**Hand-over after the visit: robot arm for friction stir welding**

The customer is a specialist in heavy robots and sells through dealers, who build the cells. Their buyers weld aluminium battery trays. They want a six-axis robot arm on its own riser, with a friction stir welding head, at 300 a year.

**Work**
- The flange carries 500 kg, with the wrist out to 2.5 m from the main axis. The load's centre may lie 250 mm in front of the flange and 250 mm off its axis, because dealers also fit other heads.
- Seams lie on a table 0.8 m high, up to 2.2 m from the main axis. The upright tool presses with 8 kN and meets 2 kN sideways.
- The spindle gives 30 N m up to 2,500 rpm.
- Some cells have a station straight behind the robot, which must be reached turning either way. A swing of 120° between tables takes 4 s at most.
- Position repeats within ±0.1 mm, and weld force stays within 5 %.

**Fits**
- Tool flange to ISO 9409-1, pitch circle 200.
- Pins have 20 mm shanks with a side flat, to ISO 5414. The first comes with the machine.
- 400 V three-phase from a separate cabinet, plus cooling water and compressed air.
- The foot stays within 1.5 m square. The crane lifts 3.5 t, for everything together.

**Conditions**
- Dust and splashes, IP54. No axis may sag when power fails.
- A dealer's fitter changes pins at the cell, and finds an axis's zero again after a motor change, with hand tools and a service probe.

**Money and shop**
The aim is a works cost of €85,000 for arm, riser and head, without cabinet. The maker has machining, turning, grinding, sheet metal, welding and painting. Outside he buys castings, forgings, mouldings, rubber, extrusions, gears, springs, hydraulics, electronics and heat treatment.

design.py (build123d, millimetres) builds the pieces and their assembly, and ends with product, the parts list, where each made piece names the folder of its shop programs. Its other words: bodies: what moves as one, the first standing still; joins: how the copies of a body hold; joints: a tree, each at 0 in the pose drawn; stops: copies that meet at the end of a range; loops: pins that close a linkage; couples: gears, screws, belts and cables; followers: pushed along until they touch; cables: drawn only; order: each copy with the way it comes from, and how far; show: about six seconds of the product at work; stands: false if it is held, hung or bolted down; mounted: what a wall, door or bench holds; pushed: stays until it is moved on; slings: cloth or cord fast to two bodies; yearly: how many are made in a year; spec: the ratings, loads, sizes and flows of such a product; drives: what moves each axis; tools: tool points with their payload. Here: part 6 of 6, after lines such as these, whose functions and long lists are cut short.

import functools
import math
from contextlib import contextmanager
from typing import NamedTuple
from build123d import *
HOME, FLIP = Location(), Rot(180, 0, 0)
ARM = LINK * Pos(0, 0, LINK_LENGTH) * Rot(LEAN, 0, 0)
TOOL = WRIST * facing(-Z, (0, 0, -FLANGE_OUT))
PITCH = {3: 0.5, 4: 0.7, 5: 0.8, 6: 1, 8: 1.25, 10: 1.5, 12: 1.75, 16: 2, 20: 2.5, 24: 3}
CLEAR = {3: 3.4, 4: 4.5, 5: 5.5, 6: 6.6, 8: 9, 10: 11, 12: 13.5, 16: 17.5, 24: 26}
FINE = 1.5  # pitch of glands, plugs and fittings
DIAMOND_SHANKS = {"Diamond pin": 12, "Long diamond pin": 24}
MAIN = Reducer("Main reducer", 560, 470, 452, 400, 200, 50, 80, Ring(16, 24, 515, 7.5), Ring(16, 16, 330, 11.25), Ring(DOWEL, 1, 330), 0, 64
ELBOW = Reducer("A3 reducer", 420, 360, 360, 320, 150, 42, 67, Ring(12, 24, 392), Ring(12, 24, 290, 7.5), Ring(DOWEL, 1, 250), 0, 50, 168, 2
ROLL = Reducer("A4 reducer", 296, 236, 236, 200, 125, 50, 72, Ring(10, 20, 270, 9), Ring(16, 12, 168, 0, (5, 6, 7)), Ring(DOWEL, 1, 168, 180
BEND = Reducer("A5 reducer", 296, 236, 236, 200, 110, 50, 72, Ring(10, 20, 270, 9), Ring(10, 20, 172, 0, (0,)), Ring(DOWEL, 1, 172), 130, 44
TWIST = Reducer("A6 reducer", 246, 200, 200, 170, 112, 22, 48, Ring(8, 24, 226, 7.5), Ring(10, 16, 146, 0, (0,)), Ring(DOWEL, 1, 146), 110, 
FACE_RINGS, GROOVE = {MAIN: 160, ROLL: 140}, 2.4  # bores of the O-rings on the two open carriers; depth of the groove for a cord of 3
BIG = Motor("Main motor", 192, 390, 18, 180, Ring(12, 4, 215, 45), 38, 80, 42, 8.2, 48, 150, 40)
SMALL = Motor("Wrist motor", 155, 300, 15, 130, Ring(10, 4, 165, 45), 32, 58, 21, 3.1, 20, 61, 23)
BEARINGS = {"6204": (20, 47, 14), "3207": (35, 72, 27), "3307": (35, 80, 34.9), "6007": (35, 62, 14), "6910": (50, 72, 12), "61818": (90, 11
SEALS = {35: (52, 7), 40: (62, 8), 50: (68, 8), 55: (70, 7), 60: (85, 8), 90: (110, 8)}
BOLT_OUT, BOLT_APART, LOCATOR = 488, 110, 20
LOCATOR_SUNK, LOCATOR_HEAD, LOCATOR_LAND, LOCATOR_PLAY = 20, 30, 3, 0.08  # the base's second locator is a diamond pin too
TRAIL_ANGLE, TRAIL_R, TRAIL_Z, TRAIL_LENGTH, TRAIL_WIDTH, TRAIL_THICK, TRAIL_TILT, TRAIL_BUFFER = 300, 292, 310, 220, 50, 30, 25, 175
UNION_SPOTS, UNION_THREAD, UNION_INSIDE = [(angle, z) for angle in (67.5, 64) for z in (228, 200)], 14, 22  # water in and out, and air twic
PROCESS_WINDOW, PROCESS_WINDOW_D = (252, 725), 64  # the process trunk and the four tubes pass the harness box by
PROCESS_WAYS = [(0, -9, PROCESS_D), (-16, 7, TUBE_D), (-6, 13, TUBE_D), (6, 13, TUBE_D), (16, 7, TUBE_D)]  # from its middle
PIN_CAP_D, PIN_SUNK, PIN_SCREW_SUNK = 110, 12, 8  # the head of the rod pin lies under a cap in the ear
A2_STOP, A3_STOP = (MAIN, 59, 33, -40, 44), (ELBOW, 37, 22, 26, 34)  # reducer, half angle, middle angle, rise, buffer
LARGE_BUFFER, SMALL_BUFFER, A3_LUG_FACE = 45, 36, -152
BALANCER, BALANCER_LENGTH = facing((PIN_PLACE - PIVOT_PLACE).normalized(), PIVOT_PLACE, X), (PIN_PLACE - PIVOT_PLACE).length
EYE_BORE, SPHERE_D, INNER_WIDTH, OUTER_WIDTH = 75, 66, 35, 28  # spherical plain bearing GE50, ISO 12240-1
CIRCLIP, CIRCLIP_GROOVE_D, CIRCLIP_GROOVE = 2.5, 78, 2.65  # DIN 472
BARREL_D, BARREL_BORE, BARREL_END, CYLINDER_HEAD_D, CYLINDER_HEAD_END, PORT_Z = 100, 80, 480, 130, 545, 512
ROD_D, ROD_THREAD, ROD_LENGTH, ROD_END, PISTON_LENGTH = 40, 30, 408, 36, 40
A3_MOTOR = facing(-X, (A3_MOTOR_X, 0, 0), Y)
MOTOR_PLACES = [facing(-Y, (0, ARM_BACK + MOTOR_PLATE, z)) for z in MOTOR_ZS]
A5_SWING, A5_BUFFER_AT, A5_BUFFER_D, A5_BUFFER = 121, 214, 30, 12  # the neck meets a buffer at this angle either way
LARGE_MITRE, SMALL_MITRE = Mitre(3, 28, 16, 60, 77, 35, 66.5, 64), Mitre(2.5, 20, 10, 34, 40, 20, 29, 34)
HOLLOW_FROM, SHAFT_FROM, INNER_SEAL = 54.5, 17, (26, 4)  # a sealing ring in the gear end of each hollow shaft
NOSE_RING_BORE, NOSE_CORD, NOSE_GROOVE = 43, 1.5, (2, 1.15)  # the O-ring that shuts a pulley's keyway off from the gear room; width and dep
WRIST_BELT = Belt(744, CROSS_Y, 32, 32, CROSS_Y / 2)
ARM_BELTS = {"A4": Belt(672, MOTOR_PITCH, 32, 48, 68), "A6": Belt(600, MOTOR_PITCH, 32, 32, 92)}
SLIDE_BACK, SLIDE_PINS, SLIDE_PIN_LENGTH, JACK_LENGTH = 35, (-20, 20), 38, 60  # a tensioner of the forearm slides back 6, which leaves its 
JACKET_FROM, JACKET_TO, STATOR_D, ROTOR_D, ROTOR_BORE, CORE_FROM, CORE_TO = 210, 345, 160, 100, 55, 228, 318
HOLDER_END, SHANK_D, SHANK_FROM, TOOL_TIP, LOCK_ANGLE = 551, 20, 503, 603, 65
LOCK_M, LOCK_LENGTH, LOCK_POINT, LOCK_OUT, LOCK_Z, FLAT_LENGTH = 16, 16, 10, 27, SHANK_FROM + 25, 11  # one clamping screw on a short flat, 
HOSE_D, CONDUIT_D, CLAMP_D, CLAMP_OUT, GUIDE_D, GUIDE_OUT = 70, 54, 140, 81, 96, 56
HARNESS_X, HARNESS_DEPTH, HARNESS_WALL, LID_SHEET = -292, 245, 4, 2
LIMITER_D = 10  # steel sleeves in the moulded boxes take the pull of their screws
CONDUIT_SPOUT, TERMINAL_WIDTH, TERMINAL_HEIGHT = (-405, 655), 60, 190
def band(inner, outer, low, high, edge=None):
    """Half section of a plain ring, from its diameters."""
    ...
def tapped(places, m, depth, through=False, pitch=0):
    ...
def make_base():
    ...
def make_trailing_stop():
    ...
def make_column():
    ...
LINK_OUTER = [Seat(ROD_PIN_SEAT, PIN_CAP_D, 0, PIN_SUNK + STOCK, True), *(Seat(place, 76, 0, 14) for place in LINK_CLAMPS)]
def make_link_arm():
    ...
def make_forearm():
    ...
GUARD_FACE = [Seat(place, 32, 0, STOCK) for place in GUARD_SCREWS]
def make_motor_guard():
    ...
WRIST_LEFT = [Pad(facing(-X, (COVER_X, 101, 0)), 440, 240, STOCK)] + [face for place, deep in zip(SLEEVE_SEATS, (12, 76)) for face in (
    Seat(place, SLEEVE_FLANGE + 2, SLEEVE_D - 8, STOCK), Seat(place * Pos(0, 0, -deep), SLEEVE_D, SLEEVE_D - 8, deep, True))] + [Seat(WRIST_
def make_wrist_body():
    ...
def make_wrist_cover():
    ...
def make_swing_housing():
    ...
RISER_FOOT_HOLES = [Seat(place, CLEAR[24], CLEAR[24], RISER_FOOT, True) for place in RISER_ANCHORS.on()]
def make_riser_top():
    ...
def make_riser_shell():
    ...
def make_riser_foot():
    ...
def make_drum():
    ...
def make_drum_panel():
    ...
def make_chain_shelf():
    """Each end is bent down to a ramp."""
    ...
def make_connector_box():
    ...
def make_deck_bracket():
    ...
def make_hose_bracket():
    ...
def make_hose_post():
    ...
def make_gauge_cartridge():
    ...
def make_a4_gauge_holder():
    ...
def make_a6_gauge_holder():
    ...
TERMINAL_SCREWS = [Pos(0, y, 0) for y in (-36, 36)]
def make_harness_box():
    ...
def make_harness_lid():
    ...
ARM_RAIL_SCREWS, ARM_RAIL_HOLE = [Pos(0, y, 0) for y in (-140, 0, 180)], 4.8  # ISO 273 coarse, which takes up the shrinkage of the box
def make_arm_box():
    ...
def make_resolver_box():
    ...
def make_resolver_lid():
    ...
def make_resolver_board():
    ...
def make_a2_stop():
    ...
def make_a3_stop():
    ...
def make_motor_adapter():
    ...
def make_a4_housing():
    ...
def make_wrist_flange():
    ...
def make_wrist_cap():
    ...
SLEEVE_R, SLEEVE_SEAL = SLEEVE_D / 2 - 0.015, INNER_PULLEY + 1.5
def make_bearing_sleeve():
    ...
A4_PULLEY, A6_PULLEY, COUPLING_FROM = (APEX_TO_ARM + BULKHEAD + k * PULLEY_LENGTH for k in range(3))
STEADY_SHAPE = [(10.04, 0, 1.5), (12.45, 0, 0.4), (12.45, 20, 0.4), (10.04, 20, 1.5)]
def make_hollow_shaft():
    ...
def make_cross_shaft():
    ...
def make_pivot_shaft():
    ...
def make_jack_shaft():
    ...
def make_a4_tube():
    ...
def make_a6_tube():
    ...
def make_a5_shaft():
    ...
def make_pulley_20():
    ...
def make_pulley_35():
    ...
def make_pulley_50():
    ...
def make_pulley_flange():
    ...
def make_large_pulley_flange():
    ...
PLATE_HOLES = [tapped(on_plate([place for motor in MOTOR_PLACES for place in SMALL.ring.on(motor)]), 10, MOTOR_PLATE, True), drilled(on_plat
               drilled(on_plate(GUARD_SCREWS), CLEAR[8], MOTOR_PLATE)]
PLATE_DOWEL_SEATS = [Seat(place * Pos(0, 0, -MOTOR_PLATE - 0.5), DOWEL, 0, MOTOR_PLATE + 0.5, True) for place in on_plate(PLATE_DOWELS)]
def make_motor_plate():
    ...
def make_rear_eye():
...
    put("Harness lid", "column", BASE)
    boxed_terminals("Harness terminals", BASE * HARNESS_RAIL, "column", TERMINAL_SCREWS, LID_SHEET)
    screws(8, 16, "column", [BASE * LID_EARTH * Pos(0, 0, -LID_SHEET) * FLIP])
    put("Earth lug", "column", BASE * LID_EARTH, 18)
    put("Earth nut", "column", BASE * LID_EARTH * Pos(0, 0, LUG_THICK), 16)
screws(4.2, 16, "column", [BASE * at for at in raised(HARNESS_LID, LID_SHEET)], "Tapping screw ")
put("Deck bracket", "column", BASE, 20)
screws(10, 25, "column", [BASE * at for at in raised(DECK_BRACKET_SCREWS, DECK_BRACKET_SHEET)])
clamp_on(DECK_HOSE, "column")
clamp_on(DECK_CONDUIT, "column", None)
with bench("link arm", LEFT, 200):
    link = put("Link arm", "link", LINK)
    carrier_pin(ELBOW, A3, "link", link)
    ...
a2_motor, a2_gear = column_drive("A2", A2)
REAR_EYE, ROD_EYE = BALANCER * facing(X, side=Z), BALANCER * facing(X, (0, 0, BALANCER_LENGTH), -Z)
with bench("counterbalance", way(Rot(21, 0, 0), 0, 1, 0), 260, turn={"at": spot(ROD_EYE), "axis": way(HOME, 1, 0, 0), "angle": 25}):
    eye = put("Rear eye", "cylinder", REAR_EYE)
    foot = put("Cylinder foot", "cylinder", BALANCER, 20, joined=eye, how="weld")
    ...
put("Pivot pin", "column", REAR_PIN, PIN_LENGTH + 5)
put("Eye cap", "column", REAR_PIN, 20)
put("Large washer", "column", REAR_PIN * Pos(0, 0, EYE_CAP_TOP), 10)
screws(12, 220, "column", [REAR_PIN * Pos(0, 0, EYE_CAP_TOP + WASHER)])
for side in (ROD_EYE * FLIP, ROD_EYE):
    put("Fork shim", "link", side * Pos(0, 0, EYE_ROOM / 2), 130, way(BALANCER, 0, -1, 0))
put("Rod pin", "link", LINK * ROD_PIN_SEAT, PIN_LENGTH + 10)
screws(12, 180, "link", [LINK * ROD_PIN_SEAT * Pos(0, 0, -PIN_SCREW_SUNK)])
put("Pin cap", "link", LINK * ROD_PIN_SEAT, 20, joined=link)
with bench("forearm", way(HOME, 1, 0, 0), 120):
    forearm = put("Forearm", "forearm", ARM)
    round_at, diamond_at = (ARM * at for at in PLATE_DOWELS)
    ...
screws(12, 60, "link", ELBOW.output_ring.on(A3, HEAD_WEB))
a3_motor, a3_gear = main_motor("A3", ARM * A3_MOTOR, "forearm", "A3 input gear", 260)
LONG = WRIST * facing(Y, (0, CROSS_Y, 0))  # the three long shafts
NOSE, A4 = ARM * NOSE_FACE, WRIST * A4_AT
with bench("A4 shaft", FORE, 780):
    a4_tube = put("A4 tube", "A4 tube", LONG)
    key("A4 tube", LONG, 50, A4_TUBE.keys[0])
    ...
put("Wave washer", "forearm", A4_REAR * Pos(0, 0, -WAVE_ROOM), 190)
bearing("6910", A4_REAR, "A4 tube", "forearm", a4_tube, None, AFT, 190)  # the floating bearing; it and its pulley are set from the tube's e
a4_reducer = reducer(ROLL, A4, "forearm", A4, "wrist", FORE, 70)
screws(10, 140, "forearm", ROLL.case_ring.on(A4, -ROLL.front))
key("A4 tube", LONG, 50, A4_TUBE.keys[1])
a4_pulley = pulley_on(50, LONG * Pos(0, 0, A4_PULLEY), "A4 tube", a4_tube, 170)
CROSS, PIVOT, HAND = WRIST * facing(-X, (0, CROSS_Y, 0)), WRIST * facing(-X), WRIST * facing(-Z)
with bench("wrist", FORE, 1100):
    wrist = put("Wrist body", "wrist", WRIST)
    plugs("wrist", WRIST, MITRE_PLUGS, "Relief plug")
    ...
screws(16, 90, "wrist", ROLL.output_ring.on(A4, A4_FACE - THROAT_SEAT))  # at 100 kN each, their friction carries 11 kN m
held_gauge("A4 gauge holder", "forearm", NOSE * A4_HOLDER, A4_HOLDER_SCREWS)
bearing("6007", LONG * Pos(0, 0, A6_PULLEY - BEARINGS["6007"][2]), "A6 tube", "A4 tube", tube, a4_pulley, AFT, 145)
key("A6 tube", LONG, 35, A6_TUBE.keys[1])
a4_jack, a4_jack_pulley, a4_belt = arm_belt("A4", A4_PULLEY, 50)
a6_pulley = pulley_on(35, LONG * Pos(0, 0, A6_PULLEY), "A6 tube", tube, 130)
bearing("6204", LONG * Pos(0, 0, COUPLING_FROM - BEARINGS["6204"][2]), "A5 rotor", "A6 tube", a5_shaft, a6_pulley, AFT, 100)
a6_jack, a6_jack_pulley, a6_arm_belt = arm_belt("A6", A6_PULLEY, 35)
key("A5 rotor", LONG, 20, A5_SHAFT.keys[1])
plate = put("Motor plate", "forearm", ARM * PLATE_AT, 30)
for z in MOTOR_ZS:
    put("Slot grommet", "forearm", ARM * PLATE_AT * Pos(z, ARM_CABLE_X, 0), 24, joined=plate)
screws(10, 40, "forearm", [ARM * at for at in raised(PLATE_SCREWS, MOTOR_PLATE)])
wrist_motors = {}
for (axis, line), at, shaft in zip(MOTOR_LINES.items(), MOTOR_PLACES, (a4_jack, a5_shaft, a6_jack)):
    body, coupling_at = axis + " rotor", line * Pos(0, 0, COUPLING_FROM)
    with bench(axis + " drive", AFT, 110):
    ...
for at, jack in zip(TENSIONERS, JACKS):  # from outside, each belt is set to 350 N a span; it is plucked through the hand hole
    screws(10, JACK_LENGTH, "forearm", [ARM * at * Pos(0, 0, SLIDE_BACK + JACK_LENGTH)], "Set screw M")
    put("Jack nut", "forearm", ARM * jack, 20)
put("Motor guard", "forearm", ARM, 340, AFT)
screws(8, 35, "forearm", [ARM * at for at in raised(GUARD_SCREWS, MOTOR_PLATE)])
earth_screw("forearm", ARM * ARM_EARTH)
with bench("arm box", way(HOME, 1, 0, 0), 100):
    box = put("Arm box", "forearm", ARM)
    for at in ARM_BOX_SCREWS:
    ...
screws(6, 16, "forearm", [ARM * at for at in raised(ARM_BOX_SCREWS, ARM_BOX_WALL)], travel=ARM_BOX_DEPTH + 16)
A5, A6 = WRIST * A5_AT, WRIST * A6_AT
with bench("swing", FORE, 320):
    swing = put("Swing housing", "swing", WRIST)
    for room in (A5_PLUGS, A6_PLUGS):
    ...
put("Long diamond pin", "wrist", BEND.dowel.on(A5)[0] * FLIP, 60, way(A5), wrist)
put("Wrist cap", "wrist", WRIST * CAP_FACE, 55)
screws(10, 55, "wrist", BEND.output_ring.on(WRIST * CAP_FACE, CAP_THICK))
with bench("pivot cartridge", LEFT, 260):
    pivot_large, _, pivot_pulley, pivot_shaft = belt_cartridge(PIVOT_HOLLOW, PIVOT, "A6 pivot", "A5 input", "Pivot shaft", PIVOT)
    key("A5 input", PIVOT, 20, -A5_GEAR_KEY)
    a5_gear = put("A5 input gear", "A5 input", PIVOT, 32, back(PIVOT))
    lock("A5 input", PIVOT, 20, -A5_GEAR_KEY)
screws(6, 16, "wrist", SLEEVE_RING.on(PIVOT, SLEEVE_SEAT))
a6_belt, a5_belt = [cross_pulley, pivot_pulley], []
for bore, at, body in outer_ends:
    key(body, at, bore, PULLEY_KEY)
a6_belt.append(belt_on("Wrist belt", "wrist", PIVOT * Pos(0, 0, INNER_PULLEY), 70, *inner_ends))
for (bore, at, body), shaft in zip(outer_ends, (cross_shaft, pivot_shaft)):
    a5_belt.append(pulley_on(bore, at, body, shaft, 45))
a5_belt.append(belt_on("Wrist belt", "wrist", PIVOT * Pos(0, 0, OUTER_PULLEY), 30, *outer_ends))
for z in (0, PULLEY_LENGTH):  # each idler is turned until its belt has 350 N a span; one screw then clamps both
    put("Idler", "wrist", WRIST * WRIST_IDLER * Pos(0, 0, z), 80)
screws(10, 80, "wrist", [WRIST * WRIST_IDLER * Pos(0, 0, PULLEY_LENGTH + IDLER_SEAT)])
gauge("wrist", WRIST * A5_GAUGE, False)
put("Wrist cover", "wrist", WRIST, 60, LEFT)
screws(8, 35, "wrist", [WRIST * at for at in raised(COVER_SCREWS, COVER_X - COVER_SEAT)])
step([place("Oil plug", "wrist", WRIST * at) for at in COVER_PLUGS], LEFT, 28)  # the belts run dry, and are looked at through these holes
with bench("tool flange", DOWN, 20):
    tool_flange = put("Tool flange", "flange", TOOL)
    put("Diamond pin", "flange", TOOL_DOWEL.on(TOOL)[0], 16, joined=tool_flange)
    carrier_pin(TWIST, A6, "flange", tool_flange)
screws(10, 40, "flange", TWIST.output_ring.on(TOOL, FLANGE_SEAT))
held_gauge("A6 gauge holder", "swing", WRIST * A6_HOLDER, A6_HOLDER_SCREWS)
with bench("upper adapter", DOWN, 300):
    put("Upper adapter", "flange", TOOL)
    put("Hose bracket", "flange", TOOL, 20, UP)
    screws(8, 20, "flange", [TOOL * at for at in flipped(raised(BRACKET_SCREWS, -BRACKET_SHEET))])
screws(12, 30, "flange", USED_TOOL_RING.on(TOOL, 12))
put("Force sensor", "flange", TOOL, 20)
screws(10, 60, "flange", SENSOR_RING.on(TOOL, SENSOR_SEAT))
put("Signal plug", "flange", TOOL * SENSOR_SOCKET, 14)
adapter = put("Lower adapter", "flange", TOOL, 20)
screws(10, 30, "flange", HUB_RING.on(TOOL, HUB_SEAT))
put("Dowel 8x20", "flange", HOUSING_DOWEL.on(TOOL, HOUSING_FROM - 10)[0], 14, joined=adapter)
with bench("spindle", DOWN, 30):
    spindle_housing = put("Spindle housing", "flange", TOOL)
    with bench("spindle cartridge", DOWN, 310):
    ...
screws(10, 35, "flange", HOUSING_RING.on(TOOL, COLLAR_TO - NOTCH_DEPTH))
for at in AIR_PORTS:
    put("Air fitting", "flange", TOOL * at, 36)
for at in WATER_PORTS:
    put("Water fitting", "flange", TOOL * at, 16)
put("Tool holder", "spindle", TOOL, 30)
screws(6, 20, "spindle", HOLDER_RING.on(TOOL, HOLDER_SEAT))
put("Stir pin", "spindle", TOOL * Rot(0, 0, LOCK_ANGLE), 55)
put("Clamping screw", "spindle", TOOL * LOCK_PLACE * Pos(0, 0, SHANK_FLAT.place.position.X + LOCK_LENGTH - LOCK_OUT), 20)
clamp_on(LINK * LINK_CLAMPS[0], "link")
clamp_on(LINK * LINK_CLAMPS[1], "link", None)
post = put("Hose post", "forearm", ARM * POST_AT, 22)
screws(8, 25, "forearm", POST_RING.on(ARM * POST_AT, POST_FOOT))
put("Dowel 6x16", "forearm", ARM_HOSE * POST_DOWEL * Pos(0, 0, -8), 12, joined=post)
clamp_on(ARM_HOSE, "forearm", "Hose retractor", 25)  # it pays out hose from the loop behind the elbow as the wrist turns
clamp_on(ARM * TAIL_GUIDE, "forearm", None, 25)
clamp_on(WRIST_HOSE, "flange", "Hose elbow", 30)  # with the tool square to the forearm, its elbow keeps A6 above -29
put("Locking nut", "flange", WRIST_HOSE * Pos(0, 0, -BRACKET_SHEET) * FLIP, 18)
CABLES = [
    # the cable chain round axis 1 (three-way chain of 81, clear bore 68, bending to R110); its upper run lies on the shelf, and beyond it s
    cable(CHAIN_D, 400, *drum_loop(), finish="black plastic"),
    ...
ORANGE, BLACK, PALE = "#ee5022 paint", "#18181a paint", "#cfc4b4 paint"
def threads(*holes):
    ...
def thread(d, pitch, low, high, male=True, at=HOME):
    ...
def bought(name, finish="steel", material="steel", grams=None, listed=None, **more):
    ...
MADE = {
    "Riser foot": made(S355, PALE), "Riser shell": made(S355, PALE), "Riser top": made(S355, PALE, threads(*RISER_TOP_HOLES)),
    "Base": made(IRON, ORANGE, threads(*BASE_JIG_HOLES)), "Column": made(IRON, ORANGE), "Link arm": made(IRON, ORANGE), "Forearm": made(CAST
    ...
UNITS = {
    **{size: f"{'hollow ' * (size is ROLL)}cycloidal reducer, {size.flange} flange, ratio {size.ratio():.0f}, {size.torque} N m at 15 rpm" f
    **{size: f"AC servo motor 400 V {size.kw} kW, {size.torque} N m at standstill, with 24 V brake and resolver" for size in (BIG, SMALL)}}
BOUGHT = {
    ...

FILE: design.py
    "Panel socket": bought("Han 24B modular connector with locking lever, 690 V 70 A", "#a9adb0 paint", "aluminium", 350), "Panel plug": bought("Han 24B modular connector with locking lever, 690 V 70 A", "#a9adb0 paint", "aluminium", 700),
    "Cable gland": bought("cable gland M20x1.5, closing on 7 to 14", "black plastic", "PA6", listed=thread(20, FINE, -10, 0)), "Gland nut": bought("lock nut M20x1.5 for glands", "brass", "brass", listed=thread(20, FINE, 0, 4, False)),
    "Service gland": bought("cable gland M32x1.5 with sleeve collar", "black plastic", "PA6", listed=thread(32, FINE, -12, 0)),
    "Water fitting": bought("push-in fitting M12x1.5 for 8 mm tube, thread coated with sealant", "brass", "brass", listed=thread(12, FINE, -12, 0)),
    "Air fitting": bought("long push-in fitting M10x1 for 8 mm tube, thread coated with sealant", "brass", "brass", listed=thread(10, 1, -31, -19)),
    "Harness terminals": bought("feed-through terminal block, 690 V 57 A", "grey plastic", "PA6", 600, threads(tapped(TERMINAL_SCREWS, 4, 10))),
    "Arm terminals": bought("feed-through terminal row, 690 V 57 A", "grey plastic", "PA6", 1100, threads(tapped(ARM_RAIL_SCREWS, 4, 10))),
    "Large buffer": bought("polyurethane buffer 44 x 45 with M10 stud", "white plastic", "TPU", listed=thread(10, PITCH[10], -14, 0)),
    "Small buffer": bought("polyurethane buffer 34 x 36 with M10 stud", "white plastic", "TPU", listed=thread(10, PITCH[10], -14, 0)),
    "Accumulator": bought("diaphragm accumulator 2.8 l, 350 bar, nitrogen", BLACK, grams=11000, listed=thread(20, FINE, -11, 0)),
    "Pressure gauge": bought("pressure gauge 400 bar, M12x1.5", "#e8e8e4 plastic", grams=220, listed=thread(12, FINE, -10, 0)),
    "Filling valve": bought("oil filling valve with rupture disc 350 bar, M12x1.5", "zinc steel", listed=thread(12, FINE, -10, 0)),
    "Fork shim": bought("pack of shim rings DIN 988 50x62", "steel", "spring steel"),
    "Bellows": bought("vented disc bellows 40 of NBR-coated fabric, 30 to 330 long", "black rubber", "rubber NBR"), "Rod wiper": bought("rod wiper 40x48x4/7", "black rubber", "rubber NBR"),
    **{name: bought(f"stepless ear clip {d} x 9", "stainless steel", "stainless steel") for name, d in zip(("Bellows clip", "Bellows rod clip"), CUFFS)},
    **{f"Bearing GE50 {ring}": bought("sealed maintenance-free spherical plain bearing GE50-UK-2RS, 50x75x35, 440 kN") for ring in ("inner", "outer")},
    "Circlip": bought(f"circlip DIN 472 {EYE_BORE}x{CIRCLIP}", "blackened steel", "spring steel", flexible=True), "Pin cap": bought(f"pressed steel end cap {PIN_CAP_D}", "zinc steel"),
    "Large washer": bought("washer ISO 7093 M12, 13x37x3", "zinc steel"),
    "Bulkhead union": bought("push-in bulkhead union M14x1 for 8 mm tube, 16 bar", "chrome", "brass", listed=thread(UNION_THREAD, 1, -UNION_INSIDE, 0)),
    "Union nut": bought("lock nut M14x1 for bulkhead unions", "chrome", "brass", listed=thread(UNION_THREAD, 1, 0, 4, False)),
    "Piston seal": bought("polyurethane piston seal 80x70x6, 400 bar", "black rubber", "TPU"), "Rod seal": bought("polyurethane rod seal 40x48x6, 400 bar", "black rubber", "TPU"),
    "Hose clamp": bought("dress pack clamp 70 with ball sleeve", "#b8b8b4 aluminium", "aluminium"), "Hose sleeve": bought("dress pack clamp 70 with ball sleeve", "black plastic", "PA6"),
    "Wrist clamp": bought("dress pack clamp 70 with swivel elbow", "#b8b8b4 aluminium", "aluminium"), "Hose elbow": bought("dress pack clamp 70 with swivel elbow", "black plastic", "PA6"),
    "Hose guide": bought("dress pack sliding guide 70", "#b8b8b4 aluminium", "aluminium"),
    "Force sensor": bought("six-component force sensor, 30 kN, 24 V", "chrome", listed=threads(SENSOR_HOLES) + thread(17, 1, 0, 12, at=SENSOR_SOCKET)),
    "Spindle stator": bought("frameless spindle motor 400 V 12 kW 40 N m", "copper"), "Spindle rotor": bought("frameless spindle motor 400 V 12 kW 40 N m"),
    "Spindle resolver rotor": bought("hollow shaft resolver 40 x 95"), "Spindle resolver stator": bought("hollow shaft resolver 40 x 95", "copper"),
    "Lock nut": bought("lock nut KMK12 M60x2 with locking insert", listed=thread(60, 2, -NUT_THICK, 0, False)),
    "Clamping screw": bought(f"clamping screw M{LOCK_M}x{LOCK_LENGTH} for flatted shanks of {SHANK_D}, point {LOCK_POINT}", "blackened steel", listed=thread(LOCK_M, PITCH[LOCK_M], 3 - LOCK_LENGTH, 0)),
}

for size in (MAIN, ELBOW, ROLL, BEND, TWIST):
    BOUGHT.update({f"{size.name} {part}": bought(UNITS[size], finish, material, listed=listed) for part, finish, material, listed in (
        ("case", ORANGE, "steel", None), ("carrier", "blackened steel", "steel", threads(carrier_holes(size))), ("crank", "steel", "steel", None), ("disc", "#8a8f96 steel", "steel", None),
        ("bearing", "steel", "steel", None), ("seal", "black rubber", "rubber FKM", None), ("O-ring", "black rubber", "rubber FKM", None), ("gasket", "black rubber", "rubber FKM", None))
        if f"{size.name} {part}" in PLACES})
for size in (BIG, SMALL):
    sockets = [one for at, d in zip(motor_sockets(size), (size.plug, 17)) for one in thread(d, 1, 0, 12, at=at)]
    BOUGHT.update({f"{size.name} {part}": bought(UNITS[size], finish, material, share * size.kg * 1000, listed) for part, finish, material, share, listed in (
        ("housing", BLACK, "aluminium", 0.28, sockets), ("stator", "copper", "steel", 0.36, None), ("rotor", "steel", "steel", 0.24, None), ("brake", "blackened steel", "steel", 0.09, None),
        ("resolver", "brass", "steel", 0.01, None), ("bearing", "steel", "steel", 0.01, None))})
PAINTED = ("M16x60", "M16x70", "M12x50", "M12x60", "M10x140", "M10x55", "M10x40", "M8x30", "M8x35", "M8x40")  # screw rings that are painted with the arm
for name in PLACES:
    kind, size = name.rsplit(" ", 1)[0], name.rsplit(" ", 1)[-1]
    if kind in ("Screw", "Button screw", "Set screw", "Tapping screw", "Dowel", "O-ring"):
        standard = {"Screw": "ISO4762", "Button screw": "ISO7380", "Set screw": "ISO4026", "Tapping screw": "TAPPING", "Dowel": "ISO2338", "O-ring": "ORING"}[kind]
        BOUGHT[name] = {"bought": f"{standard} {size}", **({"finish": ORANGE} if size in PAINTED else {"finish": "blackened steel"} if kind == "Set screw" else {})}
    elif kind == "Oil seal":
        BOUGHT[name] = bought("radial shaft seal {}x{}x{}".format(size, *SEALS[int(size)]), "#5a3a2a rubber", "rubber FKM")
    elif size in ("inner", "outer") and name not in BOUGHT:
        number = kind.split()[1]
        BOUGHT[name] = bought("{} bearing {}, {}x{}x{}".format({"7": "matched, lightly preloaded, sealed angular contact ball", "3": "sealed double-row angular contact ball"}.get(number[0], "sealed ball"), number, *BEARINGS[number]))


def hinge(name, on, moves, frame, limits=None):
    return {"name": name, "type": "hinge", "on": on, "moves": moves, "at": spot(frame), "axis": way(frame), **({"range": limits} if limits else {})}


def geared(follows, drive, ratio, follower, driver, **more):
    return {"follows": follows, "drive": drive, "ratio": ratio, "between": [follower, driver], **more}


def belted(follows, drive, follower, driver, belt_):
    return {"follows": follows, "drive": drive, "between": [follower, driver], "belt": belt_}


def drive(joint, parts, size, gearing, speed, **more):
    """Ratings at the joint: the motor's torque, times the ratio and the efficiency, as far as the reducer bears it. One that never reaches 15 rpm bears more, by the life law of its bearings."""
    slow = max(15 * 6 / speed, 1) ** 0.3
    rated, peak = (round(min(torque * RATIOS[joint] * 0.85, share * gearing.torque), -1) for torque, share in ((size.torque, slow), (size.peak, 2.5)))
    return {"joint": joint, "by": [parts[1], parts[2]], "rated": rated, "peak": peak, "speed": speed, "brake": True, **more}


RATIOS = {"A1": MAIN.ratio(), "A2": MAIN.ratio(), "A3": ELBOW.ratio(), "A4": ROLL.ratio() * ARM_BELTS["A4"].second / ARM_BELTS["A4"].first, "A5": BEND.ratio(), "A6": TWIST.ratio()}


def copies(name, piece):
    return [at * piece for at in PLACES[name]]


if __name__ == "__main__":
    assembly = Compound(children=[
        *copies("Riser foot", make_riser_foot()),  # Riser foot
        *copies("Riser shell", make_riser_shell()),  # Riser shell
        *copies("Riser top", make_riser_top()),  # Riser top
        *copies("Dowel 20x50", dowel(20, 50)),  # Dowel 20x50
        *copies("Large diamond pin", diamond_pin(LOCATOR_SUNK, LOCATOR, LOCATOR_HEAD, LOCATOR_LAND, LOCATOR_PLAY)),  # Large diamond pin
        *copies("Base", make_base()),  # Base
        *copies("Bolt M24x70", cap_screw(24, 70)),  # Bolt M24x70
        *copies("Oil plug", screw_plug(16, 12)),  # Oil plug
        *copies("Main reducer case", reducer_case(MAIN)),  # Main reducer case
        *copies("Main reducer carrier", reducer_carrier(MAIN)),  # Main reducer carrier
        *copies("Main reducer crank", reducer_crank(MAIN)),  # Main reducer crank
        *copies("Main reducer disc", reducer_disc(MAIN)),  # Main reducer disc
        *copies("Main reducer bearing", reducer_bearing(MAIN)),  # Main reducer bearing
        *copies("Main reducer seal", reducer_seal(MAIN)),  # Main reducer seal
        *copies("Main reducer O-ring", o_ring(MAIN.body - 5, 3)),  # Main reducer O-ring
        *copies("Main reducer gasket", o_ring(FACE_RINGS[MAIN], 3)),  # Main reducer gasket
        *copies("Screw M16x60", cap_screw(16, 60)),  # Screw M16x60
        *copies("Dowel 12x24", dowel(12, 24)),  # Dowel 12x24
        *copies("Diamond pin", diamond_pin(DIAMOND_SHANKS["Diamond pin"])),  # Diamond pin
        *copies("Earth lug", make_earth_lug()),  # Earth lug
        *copies("Screw M8x16", cap_screw(8, 16)),  # Screw M8x16
        *copies("Chain bracket", make_chain_bracket()),  # Chain bracket
        *copies("Trailing stop", make_trailing_stop()),  # Trailing stop
        *copies("Shoulder screw", make_shoulder_screw()),  # Shoulder screw
        *copies("Connector box", make_connector_box()),  # Connector box
        *copies("Clinch nut", make_clinch_nut()),  # Clinch nut
        *copies("Drum", make_drum()),  # Drum
        *copies("Screw M6x12", cap_screw(6, 12)),  # Screw M6x12
        *copies("Drum panel", make_drum_panel()),  # Drum panel
        *copies("Bulkhead union", make_bulkhead_union()),  # Bulkhead union
        *copies("Union nut", hex_nut(UNION_THREAD, 17, 4)),  # Union nut
        *copies("Chain shelf", make_chain_shelf()),  # Chain shelf
        *copies("Tapping screw 4.8x9.5", tapping_screw(4.8, 9.5)),  # Tapping screw 4.8x9.5
        *copies("Panel socket", make_panel_socket()),  # Panel socket
        *copies("Panel plug", make_panel_plug()),  # Panel plug
        *copies("Screw M4x10", cap_screw(4, 10)),  # Screw M4x10
        *copies("Column", make_column()),  # Column
        *copies("Screw M16x70", cap_screw(16, 70)),  # Screw M16x70
        *copies("Motor adapter", make_motor_adapter()),  # Motor adapter
        *copies("Oil seal 60", lip_seal(60, *SEALS[60])),  # Oil seal 60
        *copies("O-ring 115x3", o_ring(115, 3)),  # O-ring 115x3
        *copies("Vent plug", screw_plug(10, 8)),  # Vent plug
        *copies("Screw M12x50", cap_screw(12, 50)),  # Screw M12x50
        *copies("Main motor housing", motor_housing(BIG)),  # Main motor housing
        *copies("Main motor stator", motor_stator(BIG)),  # Main motor stator
        *copies("Main motor rotor", motor_rotor(BIG)),  # Main motor rotor
        *copies("Main motor brake", motor_brake(BIG)),  # Main motor brake
        *copies("Main motor resolver", motor_resolver(BIG)),  # Main motor resolver
        *copies("Main motor bearing", motor_bearing(BIG)),  # Main motor bearing
        *copies("Power plug M40", round_plug(40, 46)),  # Power plug M40
        *copies("Signal plug", round_plug(17, 22)),  # Signal plug
        *copies("Main input gear", make_main_input_gear()),  # Main input gear
        *copies("Set screw M5x6", set_screw(5, 6)),  # Set screw M5x6
        *copies("Screw M12x40", cap_screw(12, 40)),  # Screw M12x40
        *copies("Gauge cartridge", make_gauge_cartridge()),  # Gauge cartridge
        *copies("Gauge cap", make_gauge_cap()),  # Gauge cap
        *copies("Resolver box", make_resolver_box()),  # Resolver box
        *copies("Screw M6x16", cap_screw(6, 16)),  # Screw M6x16
        *copies("Resolver board", make_resolver_board()),  # Resolver board
        *copies("Screw M3x6", cap_screw(3, 6)),  # Screw M3x6
        *copies("Cable gland", stud(20, 10, 24, 8, 14, (22, 22))),  # Cable gland
        *copies("Resolver lid", make_resolver_lid()),  # Resolver lid
        *copies("Cable entry", make_cable_entry()),  # Cable entry
        *copies("Process entry", entry_disc(PROCESS_WINDOW_D, PROCESS_WAYS)),  # Process entry
        *copies("Harness box", make_harness_box()),  # Harness box
        *copies("Compression limiter", turned(band(CLEAR[6], LIMITER_D, 0, HARNESS_WALL))),  # Compression limiter
        *copies("Hose cuff 54", hose_cuff(CONDUIT_D)),  # Hose cuff 54
        *copies("Harness lid", make_harness_lid()),  # Harness lid
        *copies("Harness terminals", terminal_block(100, TERMINAL_WIDTH, TERMINAL_HEIGHT, TERMINAL_SCREWS)),  # Harness terminals
        *copies("Earth nut", hex_nut(8, 13, 6.8)),  # Earth nut
        *copies("Tapping screw 4.2x16", tapping_screw(4.2, 16)),  # Tapping screw 4.2x16
        *copies("Deck bracket", make_deck_bracket()),  # Deck bracket
        *copies("Screw M10x25", cap_screw(10, 25)),  # Screw M10x25
        *copies("Hose clamp", hose_clamp(CLAMP_D, 104, CLAMP_OUT, 46)),  # Hose clamp
        *copies("Hose sleeve", make_hose_sleeve()),  # Hose sleeve
        *copies("Screw M10x20", cap_screw(10, 20)),  # Screw M10x20
        *copies("Hose guide", hose_clamp(GUIDE_D, HOSE_D + 2, GUIDE_OUT, 40)),  # Hose guide
        *copies("Link arm", make_link_arm()),  # Link arm
        *copies("A2 stop", make_a2_stop()),  # A2 stop
        *copies("Large buffer", make_buffer(A2_STOP[4], LARGE_BUFFER)),  # Large buffer
        *copies("Screw M8x12", cap_screw(8, 12)),  # Screw M8x12
        *copies("Rear eye", make_rear_eye()),  # Rear eye
        *copies("Cylinder foot", make_cylinder_foot()),  # Cylinder foot
        *copies("Cylinder barrel", make_cylinder_barrel()),  # Cylinder barrel
        *copies("Cylinder head", make_cylinder_head()),  # Cylinder head
        *copies("Manifold", make_manifold()),  # Manifold
        *copies("Breather", stud(10, 8, 13, 5, 0, (11, 10))),  # Breather
        *copies("Bearing GE50 inner", spherical_rings()[0]),  # Bearing GE50 inner
        *copies("Bearing GE50 outer", spherical_rings()[1]),  # Bearing GE50 outer
        *copies("Circlip", make_circlip()),  # Circlip
        *copies("Eye spacer", make_eye_spacer()),  # Eye spacer
        *copies("Fork shim", make_fork_shim()),  # Fork shim
        *copies("Test coupling", stud(10, 8, 17, 8, 0, (19, 38))),  # Test coupling
        *copies("Piston rod", make_piston_rod()),  # Piston rod
        *copies("Piston", make_piston()),  # Piston
        *copies("Piston seal", turned(band(BARREL_BORE - 10, BARREL_BORE + 1.6, 0.6, 5.4))),  # Piston seal
        *copies("Rod guide", make_rod_guide()),  # Rod guide
        *copies("Rod seal", turned(band(ROD_D - 1.2, ROD_D + 8, 0.6, 5.4))),  # Rod seal
        *copies("Rod wiper", make_rod_wiper()),  # Rod wiper
        *copies("O-ring 75x3", o_ring(75, 3)),  # O-ring 75x3
        *copies("Screw M10x30", cap_screw(10, 30)),  # Screw M10x30
        *copies("Bellows", make_bellows()),  # Bellows
        *copies("Bellows clip", ear_clip(CUFFS[0])),  # Bellows clip
        *copies("Bellows rod clip", ear_clip(CUFFS[1])),  # Bellows rod clip
        *copies("Rod eye", make_rod_eye()),  # Rod eye
        *copies("Accumulator", make_accumulator()),  # Accumulator
        *copies("Pressure gauge", make_pressure_gauge()),  # Pressure gauge
        *copies("Filling valve", stud(12, 10, 17, 12, 0, (22, 58))),  # Filling valve
        *copies("Pivot pin", make_pivot_pin()),  # Pivot pin
        *copies("Eye cap", make_eye_cap()),  # Eye cap
        *copies("Screw M12x220", cap_screw(12, 220)),  # Screw M12x220
        *copies("Large washer", turned(band(13, 37, 0, WASHER))),  # Large washer
        *copies("Rod pin", make_rod_pin()),  # Rod pin
        *copies("Screw M12x180", cap_screw(12, 180)),  # Screw M12x180
        *copies("Pin cap", make_pin_cap()),  # Pin cap
        *copies("Forearm", make_forearm()),  # Forearm
        *copies("Oil seal 40", lip_seal(40, *SEALS[40])),  # Oil seal 40
        *copies("A3 reducer case", reducer_case(ELBOW)),  # A3 reducer case
        *copies("A3 reducer carrier", reducer_carrier(ELBOW)),  # A3 reducer carrier
        *copies("A3 reducer crank", reducer_crank(ELBOW)),  # A3 reducer crank
        *copies("A3 reducer disc", reducer_disc(ELBOW)),  # A3 reducer disc
        *copies("A3 reducer bearing", reducer_bearing(ELBOW)),  # A3 reducer bearing
        *copies("A3 reducer seal", reducer_seal(ELBOW)),  # A3 reducer seal
        *copies("A3 reducer O-ring", o_ring(ELBOW.body - 5, 3)),  # A3 reducer O-ring
        *copies("A3 stop", make_a3_stop()),  # A3 stop
        *copies("Small buffer", make_buffer(A3_STOP[4], SMALL_BUFFER)),  # Small buffer
        *copies("Screw M12x60", cap_screw(12, 60)),  # Screw M12x60
        *copies("A3 input gear", make_a3_input_gear()),  # A3 input gear
        *copies("Bearing 6910 inner", bearing_rings("6910")[0]),  # Bearing 6910 inner
        *copies("Bearing 6910 outer", bearing_rings("6910")[1]),  # Bearing 6910 outer
        *copies("Wave washer", make_wave_washer()),  # Wave washer
        *copies("A4 tube", make_a4_tube()),  # A4 tube
        *copies("Key", make_key()),  # Key
        *copies("A4 input gear", make_a4_input_gear()),  # A4 input gear
        *copies("Tube seal", sealing_ring(35, 42)),  # Tube seal
        *copies("A4 housing", make_a4_housing()),  # A4 housing
        *copies("Oil seal 50", lip_seal(50, *SEALS[50])),  # Oil seal 50
        *copies("A4 reducer case", reducer_case(ROLL)),  # A4 reducer case
        *copies("A4 reducer carrier", reducer_carrier(ROLL)),  # A4 reducer carrier
        *copies("A4 reducer crank", reducer_crank(ROLL)),  # A4 reducer crank
        *copies("A4 reducer disc", reducer_disc(ROLL)),  # A4 reducer disc
        *copies("A4 reducer bearing", reducer_bearing(ROLL)),  # A4 reducer bearing
        *copies("A4 reducer seal", reducer_seal(ROLL)),  # A4 reducer seal
        *copies("A4 reducer O-ring", o_ring(ROLL.body - 5, 3)),  # A4 reducer O-ring
        *copies("A4 reducer gasket", o_ring(FACE_RINGS[ROLL], 3)),  # A4 reducer gasket
        *copies("Screw M10x140", cap_screw(10, 140)),  # Screw M10x140
        *copies("Pulley 50", make_pulley_50()),  # Pulley 50
        *copies("Pulley flange", make_pulley_flange()),  # Pulley flange
        *copies("Large pulley flange", make_large_pulley_flange()),  # Large pulley flange
        *copies("Bearing 6007 inner", bearing_rings("6007")[0]),  # Bearing 6007 inner
        *copies("Bearing 6007 outer", bearing_rings("6007")[1]),  # Bearing 6007 outer
        *copies("Wrist body", make_wrist_body()),  # Wrist body
        *copies("Bearing sleeve", make_bearing_sleeve()),  # Bearing sleeve
        *copies("Bearing 3307 inner", bearing_rings("3307")[0]),  # Bearing 3307 inner
        *copies("Bearing 3307 outer", bearing_rings("3307")[1]),  # Bearing 3307 outer
        *copies("Bearing 3207 inner", bearing_rings("3207")[0]),  # Bearing 3207 inner
        *copies("Bearing 3207 outer", bearing_rings("3207")[1]),  # Bearing 3207 outer
        *copies("Hollow shaft", make_hollow_shaft()),  # Hollow shaft
        *copies("Large mitre gear", mitre_gear(LARGE_MITRE)),  # Large mitre gear
        *copies("Cross shaft", make_cross_shaft()),  # Cross shaft
        *copies("Bearing 6204 inner", bearing_rings("6204")[0]),  # Bearing 6204 inner
        *copies("Bearing 6204 outer", bearing_rings("6204")[1]),  # Bearing 6204 outer
        *copies("Small mitre gear", mitre_gear(SMALL_MITRE)),  # Small mitre gear
        *copies("Wrist flange", make_wrist_flange()),  # Wrist flange
        *copies("Oil seal 35", lip_seal(35, *SEALS[35])),  # Oil seal 35
        *copies("A6 tube", make_a6_tube()),  # A6 tube
        *copies("Steady bush", turned(STEADY_SHAPE)),  # Steady bush
        *copies("A5 shaft", make_a5_shaft()),  # A5 shaft
        *copies("Screw M8x30", cap_screw(8, 30)),  # Screw M8x30
        *copies("Screw M16x90", cap_screw(16, 90)),  # Screw M16x90

        *copies("Wrist buffer", make_buffer(A5_BUFFER_D, A5_BUFFER, 8, 8)),  # Wrist buffer
        *copies("A4 gauge holder", make_a4_gauge_holder()),  # A4 gauge holder
        *copies("Screw M6x20", cap_screw(6, 20)),  # Screw M6x20
        *copies("Pulley 35", make_pulley_35()),  # Pulley 35
        *copies("Motor plate", make_motor_plate()),  # Motor plate
        *copies("Slot grommet", make_slot_grommet()),  # Slot grommet
        *copies("Screw M10x40", cap_screw(10, 40)),  # Screw M10x40
        *copies("Wrist motor housing", motor_housing(SMALL)),  # Wrist motor housing
        *copies("Wrist motor stator", motor_stator(SMALL)),  # Wrist motor stator
        *copies("Wrist motor rotor", motor_rotor(SMALL)),  # Wrist motor rotor
        *copies("Wrist motor brake", motor_brake(SMALL)),  # Wrist motor brake
        *copies("Wrist motor resolver", motor_resolver(SMALL)),  # Wrist motor resolver
        *copies("Wrist motor bearing", motor_bearing(SMALL)),  # Wrist motor bearing
        *copies("Power plug M23", round_plug(23, 28)),  # Power plug M23
        *copies("Coupling", make_coupling()),  # Coupling
        *copies("Bellows coupling", make_bellows_coupling()),  # Bellows coupling
        *copies("Jack shaft", make_jack_shaft()),  # Jack shaft
        *copies("Pulley 20", make_pulley_20()),  # Pulley 20
        *copies("Screw M10x35", cap_screw(10, 35)),  # Screw M10x35
        *copies("A4 belt", belt(ARM_BELTS["A4"])),  # A4 belt
        *copies("A6 belt", belt(ARM_BELTS["A6"])),  # A6 belt
        *copies("Idler", make_idler()),  # Idler
        *copies("Belt tensioner", make_belt_tensioner()),  # Belt tensioner
        *copies("Set screw M10x60", set_screw(10, JACK_LENGTH)),  # Set screw M10x60
        *copies("Jack nut", hex_nut(10, 16, 8.4)),  # Jack nut
        *copies("Screw M8x25", cap_screw(8, 25)),  # Screw M8x25
        *copies("Button screw M4x10", button_screw(4, 10)),  # Button screw M4x10
        *copies("Relief plug", make_relief_plug()),  # Relief plug
        *copies("Shaft seal", sealing_ring(20, INNER_SEAL[0])),  # Shaft seal
        *copies("Oil seal 55", lip_seal(55, *SEALS[55])),  # Oil seal 55
        *copies("Oil seal 90", lip_seal(2 * SLEEVE_R, *SEALS[90])),  # Oil seal 90
        *copies("O-ring 87x2", o_ring(87, 2)),  # O-ring 87x2
        *copies("O-ring 43x1.5", o_ring(NOSE_RING_BORE, NOSE_CORD)),  # O-ring 43x1.5
        *copies("Motor guard", make_motor_guard()),  # Motor guard
        *copies("Screw M8x35", cap_screw(8, 35)),  # Screw M8x35
        *copies("Arm box", make_arm_box()),  # Arm box
        *copies("Gland nut", make_gland_nut()),  # Gland nut
        *copies("Arm terminals", make_arm_terminals()),  # Arm terminals
        *copies("Screw M4x12", cap_screw(4, 12)),  # Screw M4x12
        *copies("Swing housing", make_swing_housing()),  # Swing housing
        *copies("A6 input gear", make_a6_input_gear()),  # A6 input gear
        *copies("A6 reducer case", reducer_case(TWIST)),  # A6 reducer case
        *copies("A6 reducer carrier", reducer_carrier(TWIST)),  # A6 reducer carrier
        *copies("A6 reducer crank", reducer_crank(TWIST)),  # A6 reducer crank
        *copies("A6 reducer disc", reducer_disc(TWIST)),  # A6 reducer disc
        *copies("A6 reducer bearing", reducer_bearing(TWIST)),  # A6 reducer bearing
        *copies("A6 reducer seal", reducer_seal(TWIST)),  # A6 reducer seal
        *copies("A6 reducer O-ring", o_ring(TWIST.body - 5, 3)),  # A6 reducer O-ring
        *copies("Screw M8x40", cap_screw(8, 40)),  # Screw M8x40
        *copies("A5 reducer case", reducer_case(BEND)),  # A5 reducer case
        *copies("A5 reducer carrier", reducer_carrier(BEND)),  # A5 reducer carrier
        *copies("A5 reducer crank", reducer_crank(BEND)),  # A5 reducer crank
        *copies("A5 reducer disc", reducer_disc(BEND)),  # A5 reducer disc
        *copies("A5 reducer bearing", reducer_bearing(BEND)),  # A5 reducer bearing
        *copies("A5 reducer seal", reducer_seal(BEND)),  # A5 reducer seal
        *copies("A5 reducer O-ring", o_ring(BEND.body - 5, 3)),  # A5 reducer O-ring
        *copies("Bearing 61818 inner", bearing_rings("61818")[0]),  # Bearing 61818 inner
        *copies("Bearing 61818 outer", bearing_rings("61818")[1]),  # Bearing 61818 outer
        *copies("Long diamond pin", diamond_pin(DIAMOND_SHANKS["Long diamond pin"])),  # Long diamond pin
        *copies("Wrist cap", make_wrist_cap()),  # Wrist cap
        *copies("Screw M10x55", cap_screw(10, 55)),  # Screw M10x55
        *copies("Pivot shaft", make_pivot_shaft()),  # Pivot shaft
        *copies("A5 input gear", make_a5_input_gear()),  # A5 input gear
        *copies("Wrist belt", belt(WRIST_BELT)),  # Wrist belt
        *copies("Screw M10x80", cap_screw(10, 80)),  # Screw M10x80
        *copies("Wrist cover", make_wrist_cover()),  # Wrist cover
        *copies("Tool flange", make_tool_flange()),  # Tool flange
        *copies("A6 gauge holder", make_a6_gauge_holder()),  # A6 gauge holder
        *copies("Upper adapter", make_upper_adapter()),  # Upper adapter
        *copies("Hose bracket", make_hose_bracket()),  # Hose bracket
        *copies("Screw M8x20", cap_screw(8, 20)),  # Screw M8x20
        *copies("Screw M12x30", cap_screw(12, 30)),  # Screw M12x30
        *copies("Force sensor", make_force_sensor()),  # Force sensor
        *copies("Screw M10x60", cap_screw(10, 60)),  # Screw M10x60
        *copies("Lower adapter", make_lower_adapter()),  # Lower adapter
        *copies("Spindle housing", make_spindle_housing()),  # Spindle housing
        *copies("Front housing", make_front_housing()),  # Front housing
        *copies("Spindle shaft", make_spindle_shaft()),  # Spindle shaft
        *copies("Dowel 8x20", dowel(8, 20)),  # Dowel 8x20
        *copies("Nose cap", make_nose_cap()),  # Nose cap
        *copies("Bearing 7012 inner", bearing_rings("7012")[0]),  # Bearing 7012 inner
        *copies("Bearing 7012 outer", bearing_rings("7012")[1]),  # Bearing 7012 outer
        *copies("Inner spacer", make_inner_spacer()),  # Inner spacer
        *copies("Outer spacer", make_outer_spacer()),  # Outer spacer
        *copies("Lock nut", make_lock_nut()),  # Lock nut
        *copies("Spindle rotor", turned(band(ROTOR_BORE, ROTOR_D, CORE_FROM, CORE_TO, 1))),  # Spindle rotor
        *copies("Water jacket", make_water_jacket()),  # Water jacket
        *copies("Spindle stator", make_spindle_stator()),  # Spindle stator
        *copies("O-ring 185x3", o_ring(185, 3)),  # O-ring 185x3
        *copies("Spindle resolver rotor", turned(band(40, RESOLVER_ROTOR_D, RESOLVER_FROM + 1, RESOLVER_TO))),  # Spindle resolver rotor
        *copies("Rear shield", make_rear_shield()),  # Rear shield
        *copies("Spindle resolver stator", turned(band(RESOLVER_ROTOR_D + 2 * RESOLVER_GAP, RESOLVER_D, RESOLVER_FROM, RESOLVER_TO))),  # Spindle resolver stator
        *copies("Tool holder", make_tool_holder()),  # Tool holder
        *copies("Set screw M6x25", set_screw(6, 25)),  # Set screw M6x25
        *copies("Clamp ring", make_clamp_ring()),  # Clamp ring
        *copies("Service gland", stud(32, 12, 38, 10, 25, (52, 24))),  # Service gland
        *copies("Air fitting", push_in(10, 31)),  # Air fitting
        *copies("Water fitting", push_in(12, 12)),  # Water fitting
        *copies("Stir pin", make_stir_pin()),  # Stir pin
        *copies("Clamping screw", make_clamping_screw()),  # Clamping screw
        *copies("Hose post", make_hose_post()),  # Hose post
        *copies("Dowel 6x16", dowel(6, 16)),  # Dowel 6x16
        *copies("Retractor clamp", make_retractor_clamp()),  # Retractor clamp
        *copies("Hose retractor", make_hose_retractor()),  # Hose retractor
        *copies("Wrist clamp", hose_clamp(CLAMP_D + 16, 104, CLAMP_OUT, 46)),  # Wrist clamp
        *copies("Hose elbow", make_hose_elbow()),  # Hose elbow
        *copies("Locking nut", make_locking_nut()),  # Locking nut
    ])

product = {
    "name": "Six-axis 500 kg robot arm with a friction stir welding head",
    "yearly": 300,
    "pieces": {**{name: {"folder": name.lower().replace(" ", "_"), **piece} for name, piece in MADE.items()}, **BOUGHT},
    "bodies": BODIES,
    "joins": JOINS,
    "joints": [
        hinge("A1", "frame", "column", A1, [-185, 185]),
        hinge("trailing stop", "frame", "trailing stop", TRAIL * Pos(0, 0, TRAIL_THICK / 2), [-2 * TRAIL_TILT, 0]),
        hinge("A2", "column", "link", A2, [-20, 130]),
        hinge("A3", "link", "forearm", A3 * FLIP, [-210, 34]),
        hinge("A4", "forearm", "wrist", A4, [-350, 350]),
        hinge("A5", "wrist", "swing", A5, [-210, 30]),
        hinge("A6", "swing", "flange", A6, [-350, 350]),
        hinge("spindle", "flange", "spindle", TOOL * Pos(0, 0, SPACER_FROM)),
        hinge("cylinder", "column", "cylinder", REAR_EYE),
        {"name": "rod", "type": "slide", "on": "cylinder", "moves": "rod", "at": spot(BALANCER, z=GLAND_FROM), "axis": way(BALANCER), "range": [-30, 220]},
        hinge("A1 rotor", "column", "A1 rotor", A1 * Pos(0, 0, 300)),
        hinge("A2 rotor", "column", "A2 rotor", A2 * Pos(0, 0, 300)),
        hinge("A3 rotor", "forearm", "A3 rotor", ARM * A3_MOTOR * FLIP * Pos(0, 0, 200)),
        hinge("A4 tube", "forearm", "A4 tube", LONG * Pos(0, 0, A4_PULLEY) * FLIP),
        hinge("A4 rotor", "forearm", "A4 rotor", ARM * MOTOR_PLACES[0]),
        hinge("A5 input", "wrist", "A5 input", PIVOT * Pos(0, 0, SMALL_MITRE.back)),
        hinge("A5 cross", "wrist", "A5 cross", CROSS * Pos(0, 0, SMALL_MITRE.back)),
        hinge("A5 rotor", "wrist", "A5 rotor", LONG * Pos(0, 0, SMALL_MITRE.back)),  # this and the A6 tube lie on axis 4, and are measured from the wrist, whose gears they turn
        hinge("A6 input", "swing", "A6 input", HAND * Pos(0, 0, LARGE_MITRE.back)),
        hinge("A6 pivot", "swing", "A6 pivot", PIVOT * Pos(0, 0, LARGE_MITRE.back)),
        hinge("A6 cross", "wrist", "A6 cross", CROSS * Pos(0, 0, LARGE_MITRE.back)),
        hinge("A6 tube", "wrist", "A6 tube", LONG * Pos(0, 0, LARGE_MITRE.back)),
        hinge("A6 rotor", "forearm", "A6 rotor", ARM * MOTOR_PLACES[2] * FLIP)],
    "stops": [{"joint": "trailing stop", "at": at, "between": [trailing_stop, buffer]} for at, buffer in zip((0, -2 * TRAIL_TILT), a1_buffers)],
    "followers": [{"joint": "trailing stop", "between": [trailing_stop, column], "pushed": True}],
    "loops": [{"between": ["rod", "link"], "at": spot(ROD_EYE), "axis": way(ROD_EYE)}],
    "slings": [[bellows, "cylinder", "rod"]],  # the fabric of the bellows is fast to both, and folds
    "couples": [
        geared("A1 rotor", "A1", -RATIOS["A1"], a1_gear, a1_reducer[2], unit=True),
        geared("A2 rotor", "A2", RATIOS["A2"], a2_gear, a2_reducer[0], unit=True),  # here and at A5 the carrier stands, and its cranks and discs drive the case round
        geared("A3 rotor", "A3", -RATIOS["A3"], a3_gear, a3_reducer[2], unit=True),
        geared("A4 tube", "A4", ROLL.ratio(), a4_gear, a4_reducer[2], unit=True),
        belted("A4 rotor", "A4 tube", a4_jack_pulley, a4_pulley, a4_belt),
        geared("A5 input", "A5", -RATIOS["A5"], a5_gear, a5_reducer[0], unit=True),
        belted("A5 cross", "A5 input", *a5_belt),
        geared("A5 rotor", "A5 cross", -1, a5_pinion, cross_small),
        geared("A6 input", "A6", RATIOS["A6"], a6_gear, a6_reducer[2], unit=True),
        geared("A6 pivot", "A6 input", -1, pivot_large, hand_large),
        belted("A6 cross", "A6 pivot", *a6_belt),
        geared("A6 tube", "A6 cross", -1, a6_pinion, cross_large),
        belted("A6 rotor", "A6 tube", a6_jack_pulley, a6_pulley, a6_arm_belt)],
    "drives": [
        # at full reach with 500 kg, A2 holds 25 kN m, of which the counterbalance takes 16, and A3 holds 10
        drive("A1", a1_motor, BIG, MAIN, 45), drive("A2", a2_motor, BIG, MAIN, 40), drive("A3", a3_motor, BIG, ELBOW, 37.5),
        drive("A4", wrist_motors["A4"], SMALL, ROLL, 90), drive("A5", wrist_motors["A5"], SMALL, BEND, 83, **{"with": "A4"}),
        drive("A6", wrist_motors["A6"], SMALL, TWIST, 130, **{"with": "A5"}),  # its motor turns with A4 too
        {"joint": "spindle", "by": [spindle_stator, spindle_rotor], "rated": 40, "peak": 60, "speed": 30000, "brake": False}],
    "tools": [{"on": "Tool flange-1", "at": spot(TOOL), "payload_kg": 500}],
    "cables": CABLES,
    "order": ORDER,
    "show": [
        {"move": {"A1": -30, "A2": 42, "A3": -12, "A5": -30, "spindle": 720}, "seconds": 1.5},
        {"move": {"A2": 52, "A3": -12, "A5": -40, "spindle": 1440}, "seconds": 0.7},
        {"move": {"A1": 30, "A6": -60, "spindle": 3600}, "seconds": 2, "steady": True},
        {"move": {"A2": 25, "A3": -40, "A4": 90, "A5": -110, "A6": 90}, "seconds": 1.3},
        {"move": {"A1": 0, "A2": 0, "A3": 0, "A4": 0, "A5": 0, "A6": 0}, "seconds": 1.5}],
    "stands": False,
    "mounted": ["Riser foot-1"],
    "spec": {"grams": 2895000, "volts": 400, "mates": [["Tool flange-1", "PCD 200"]]},
}
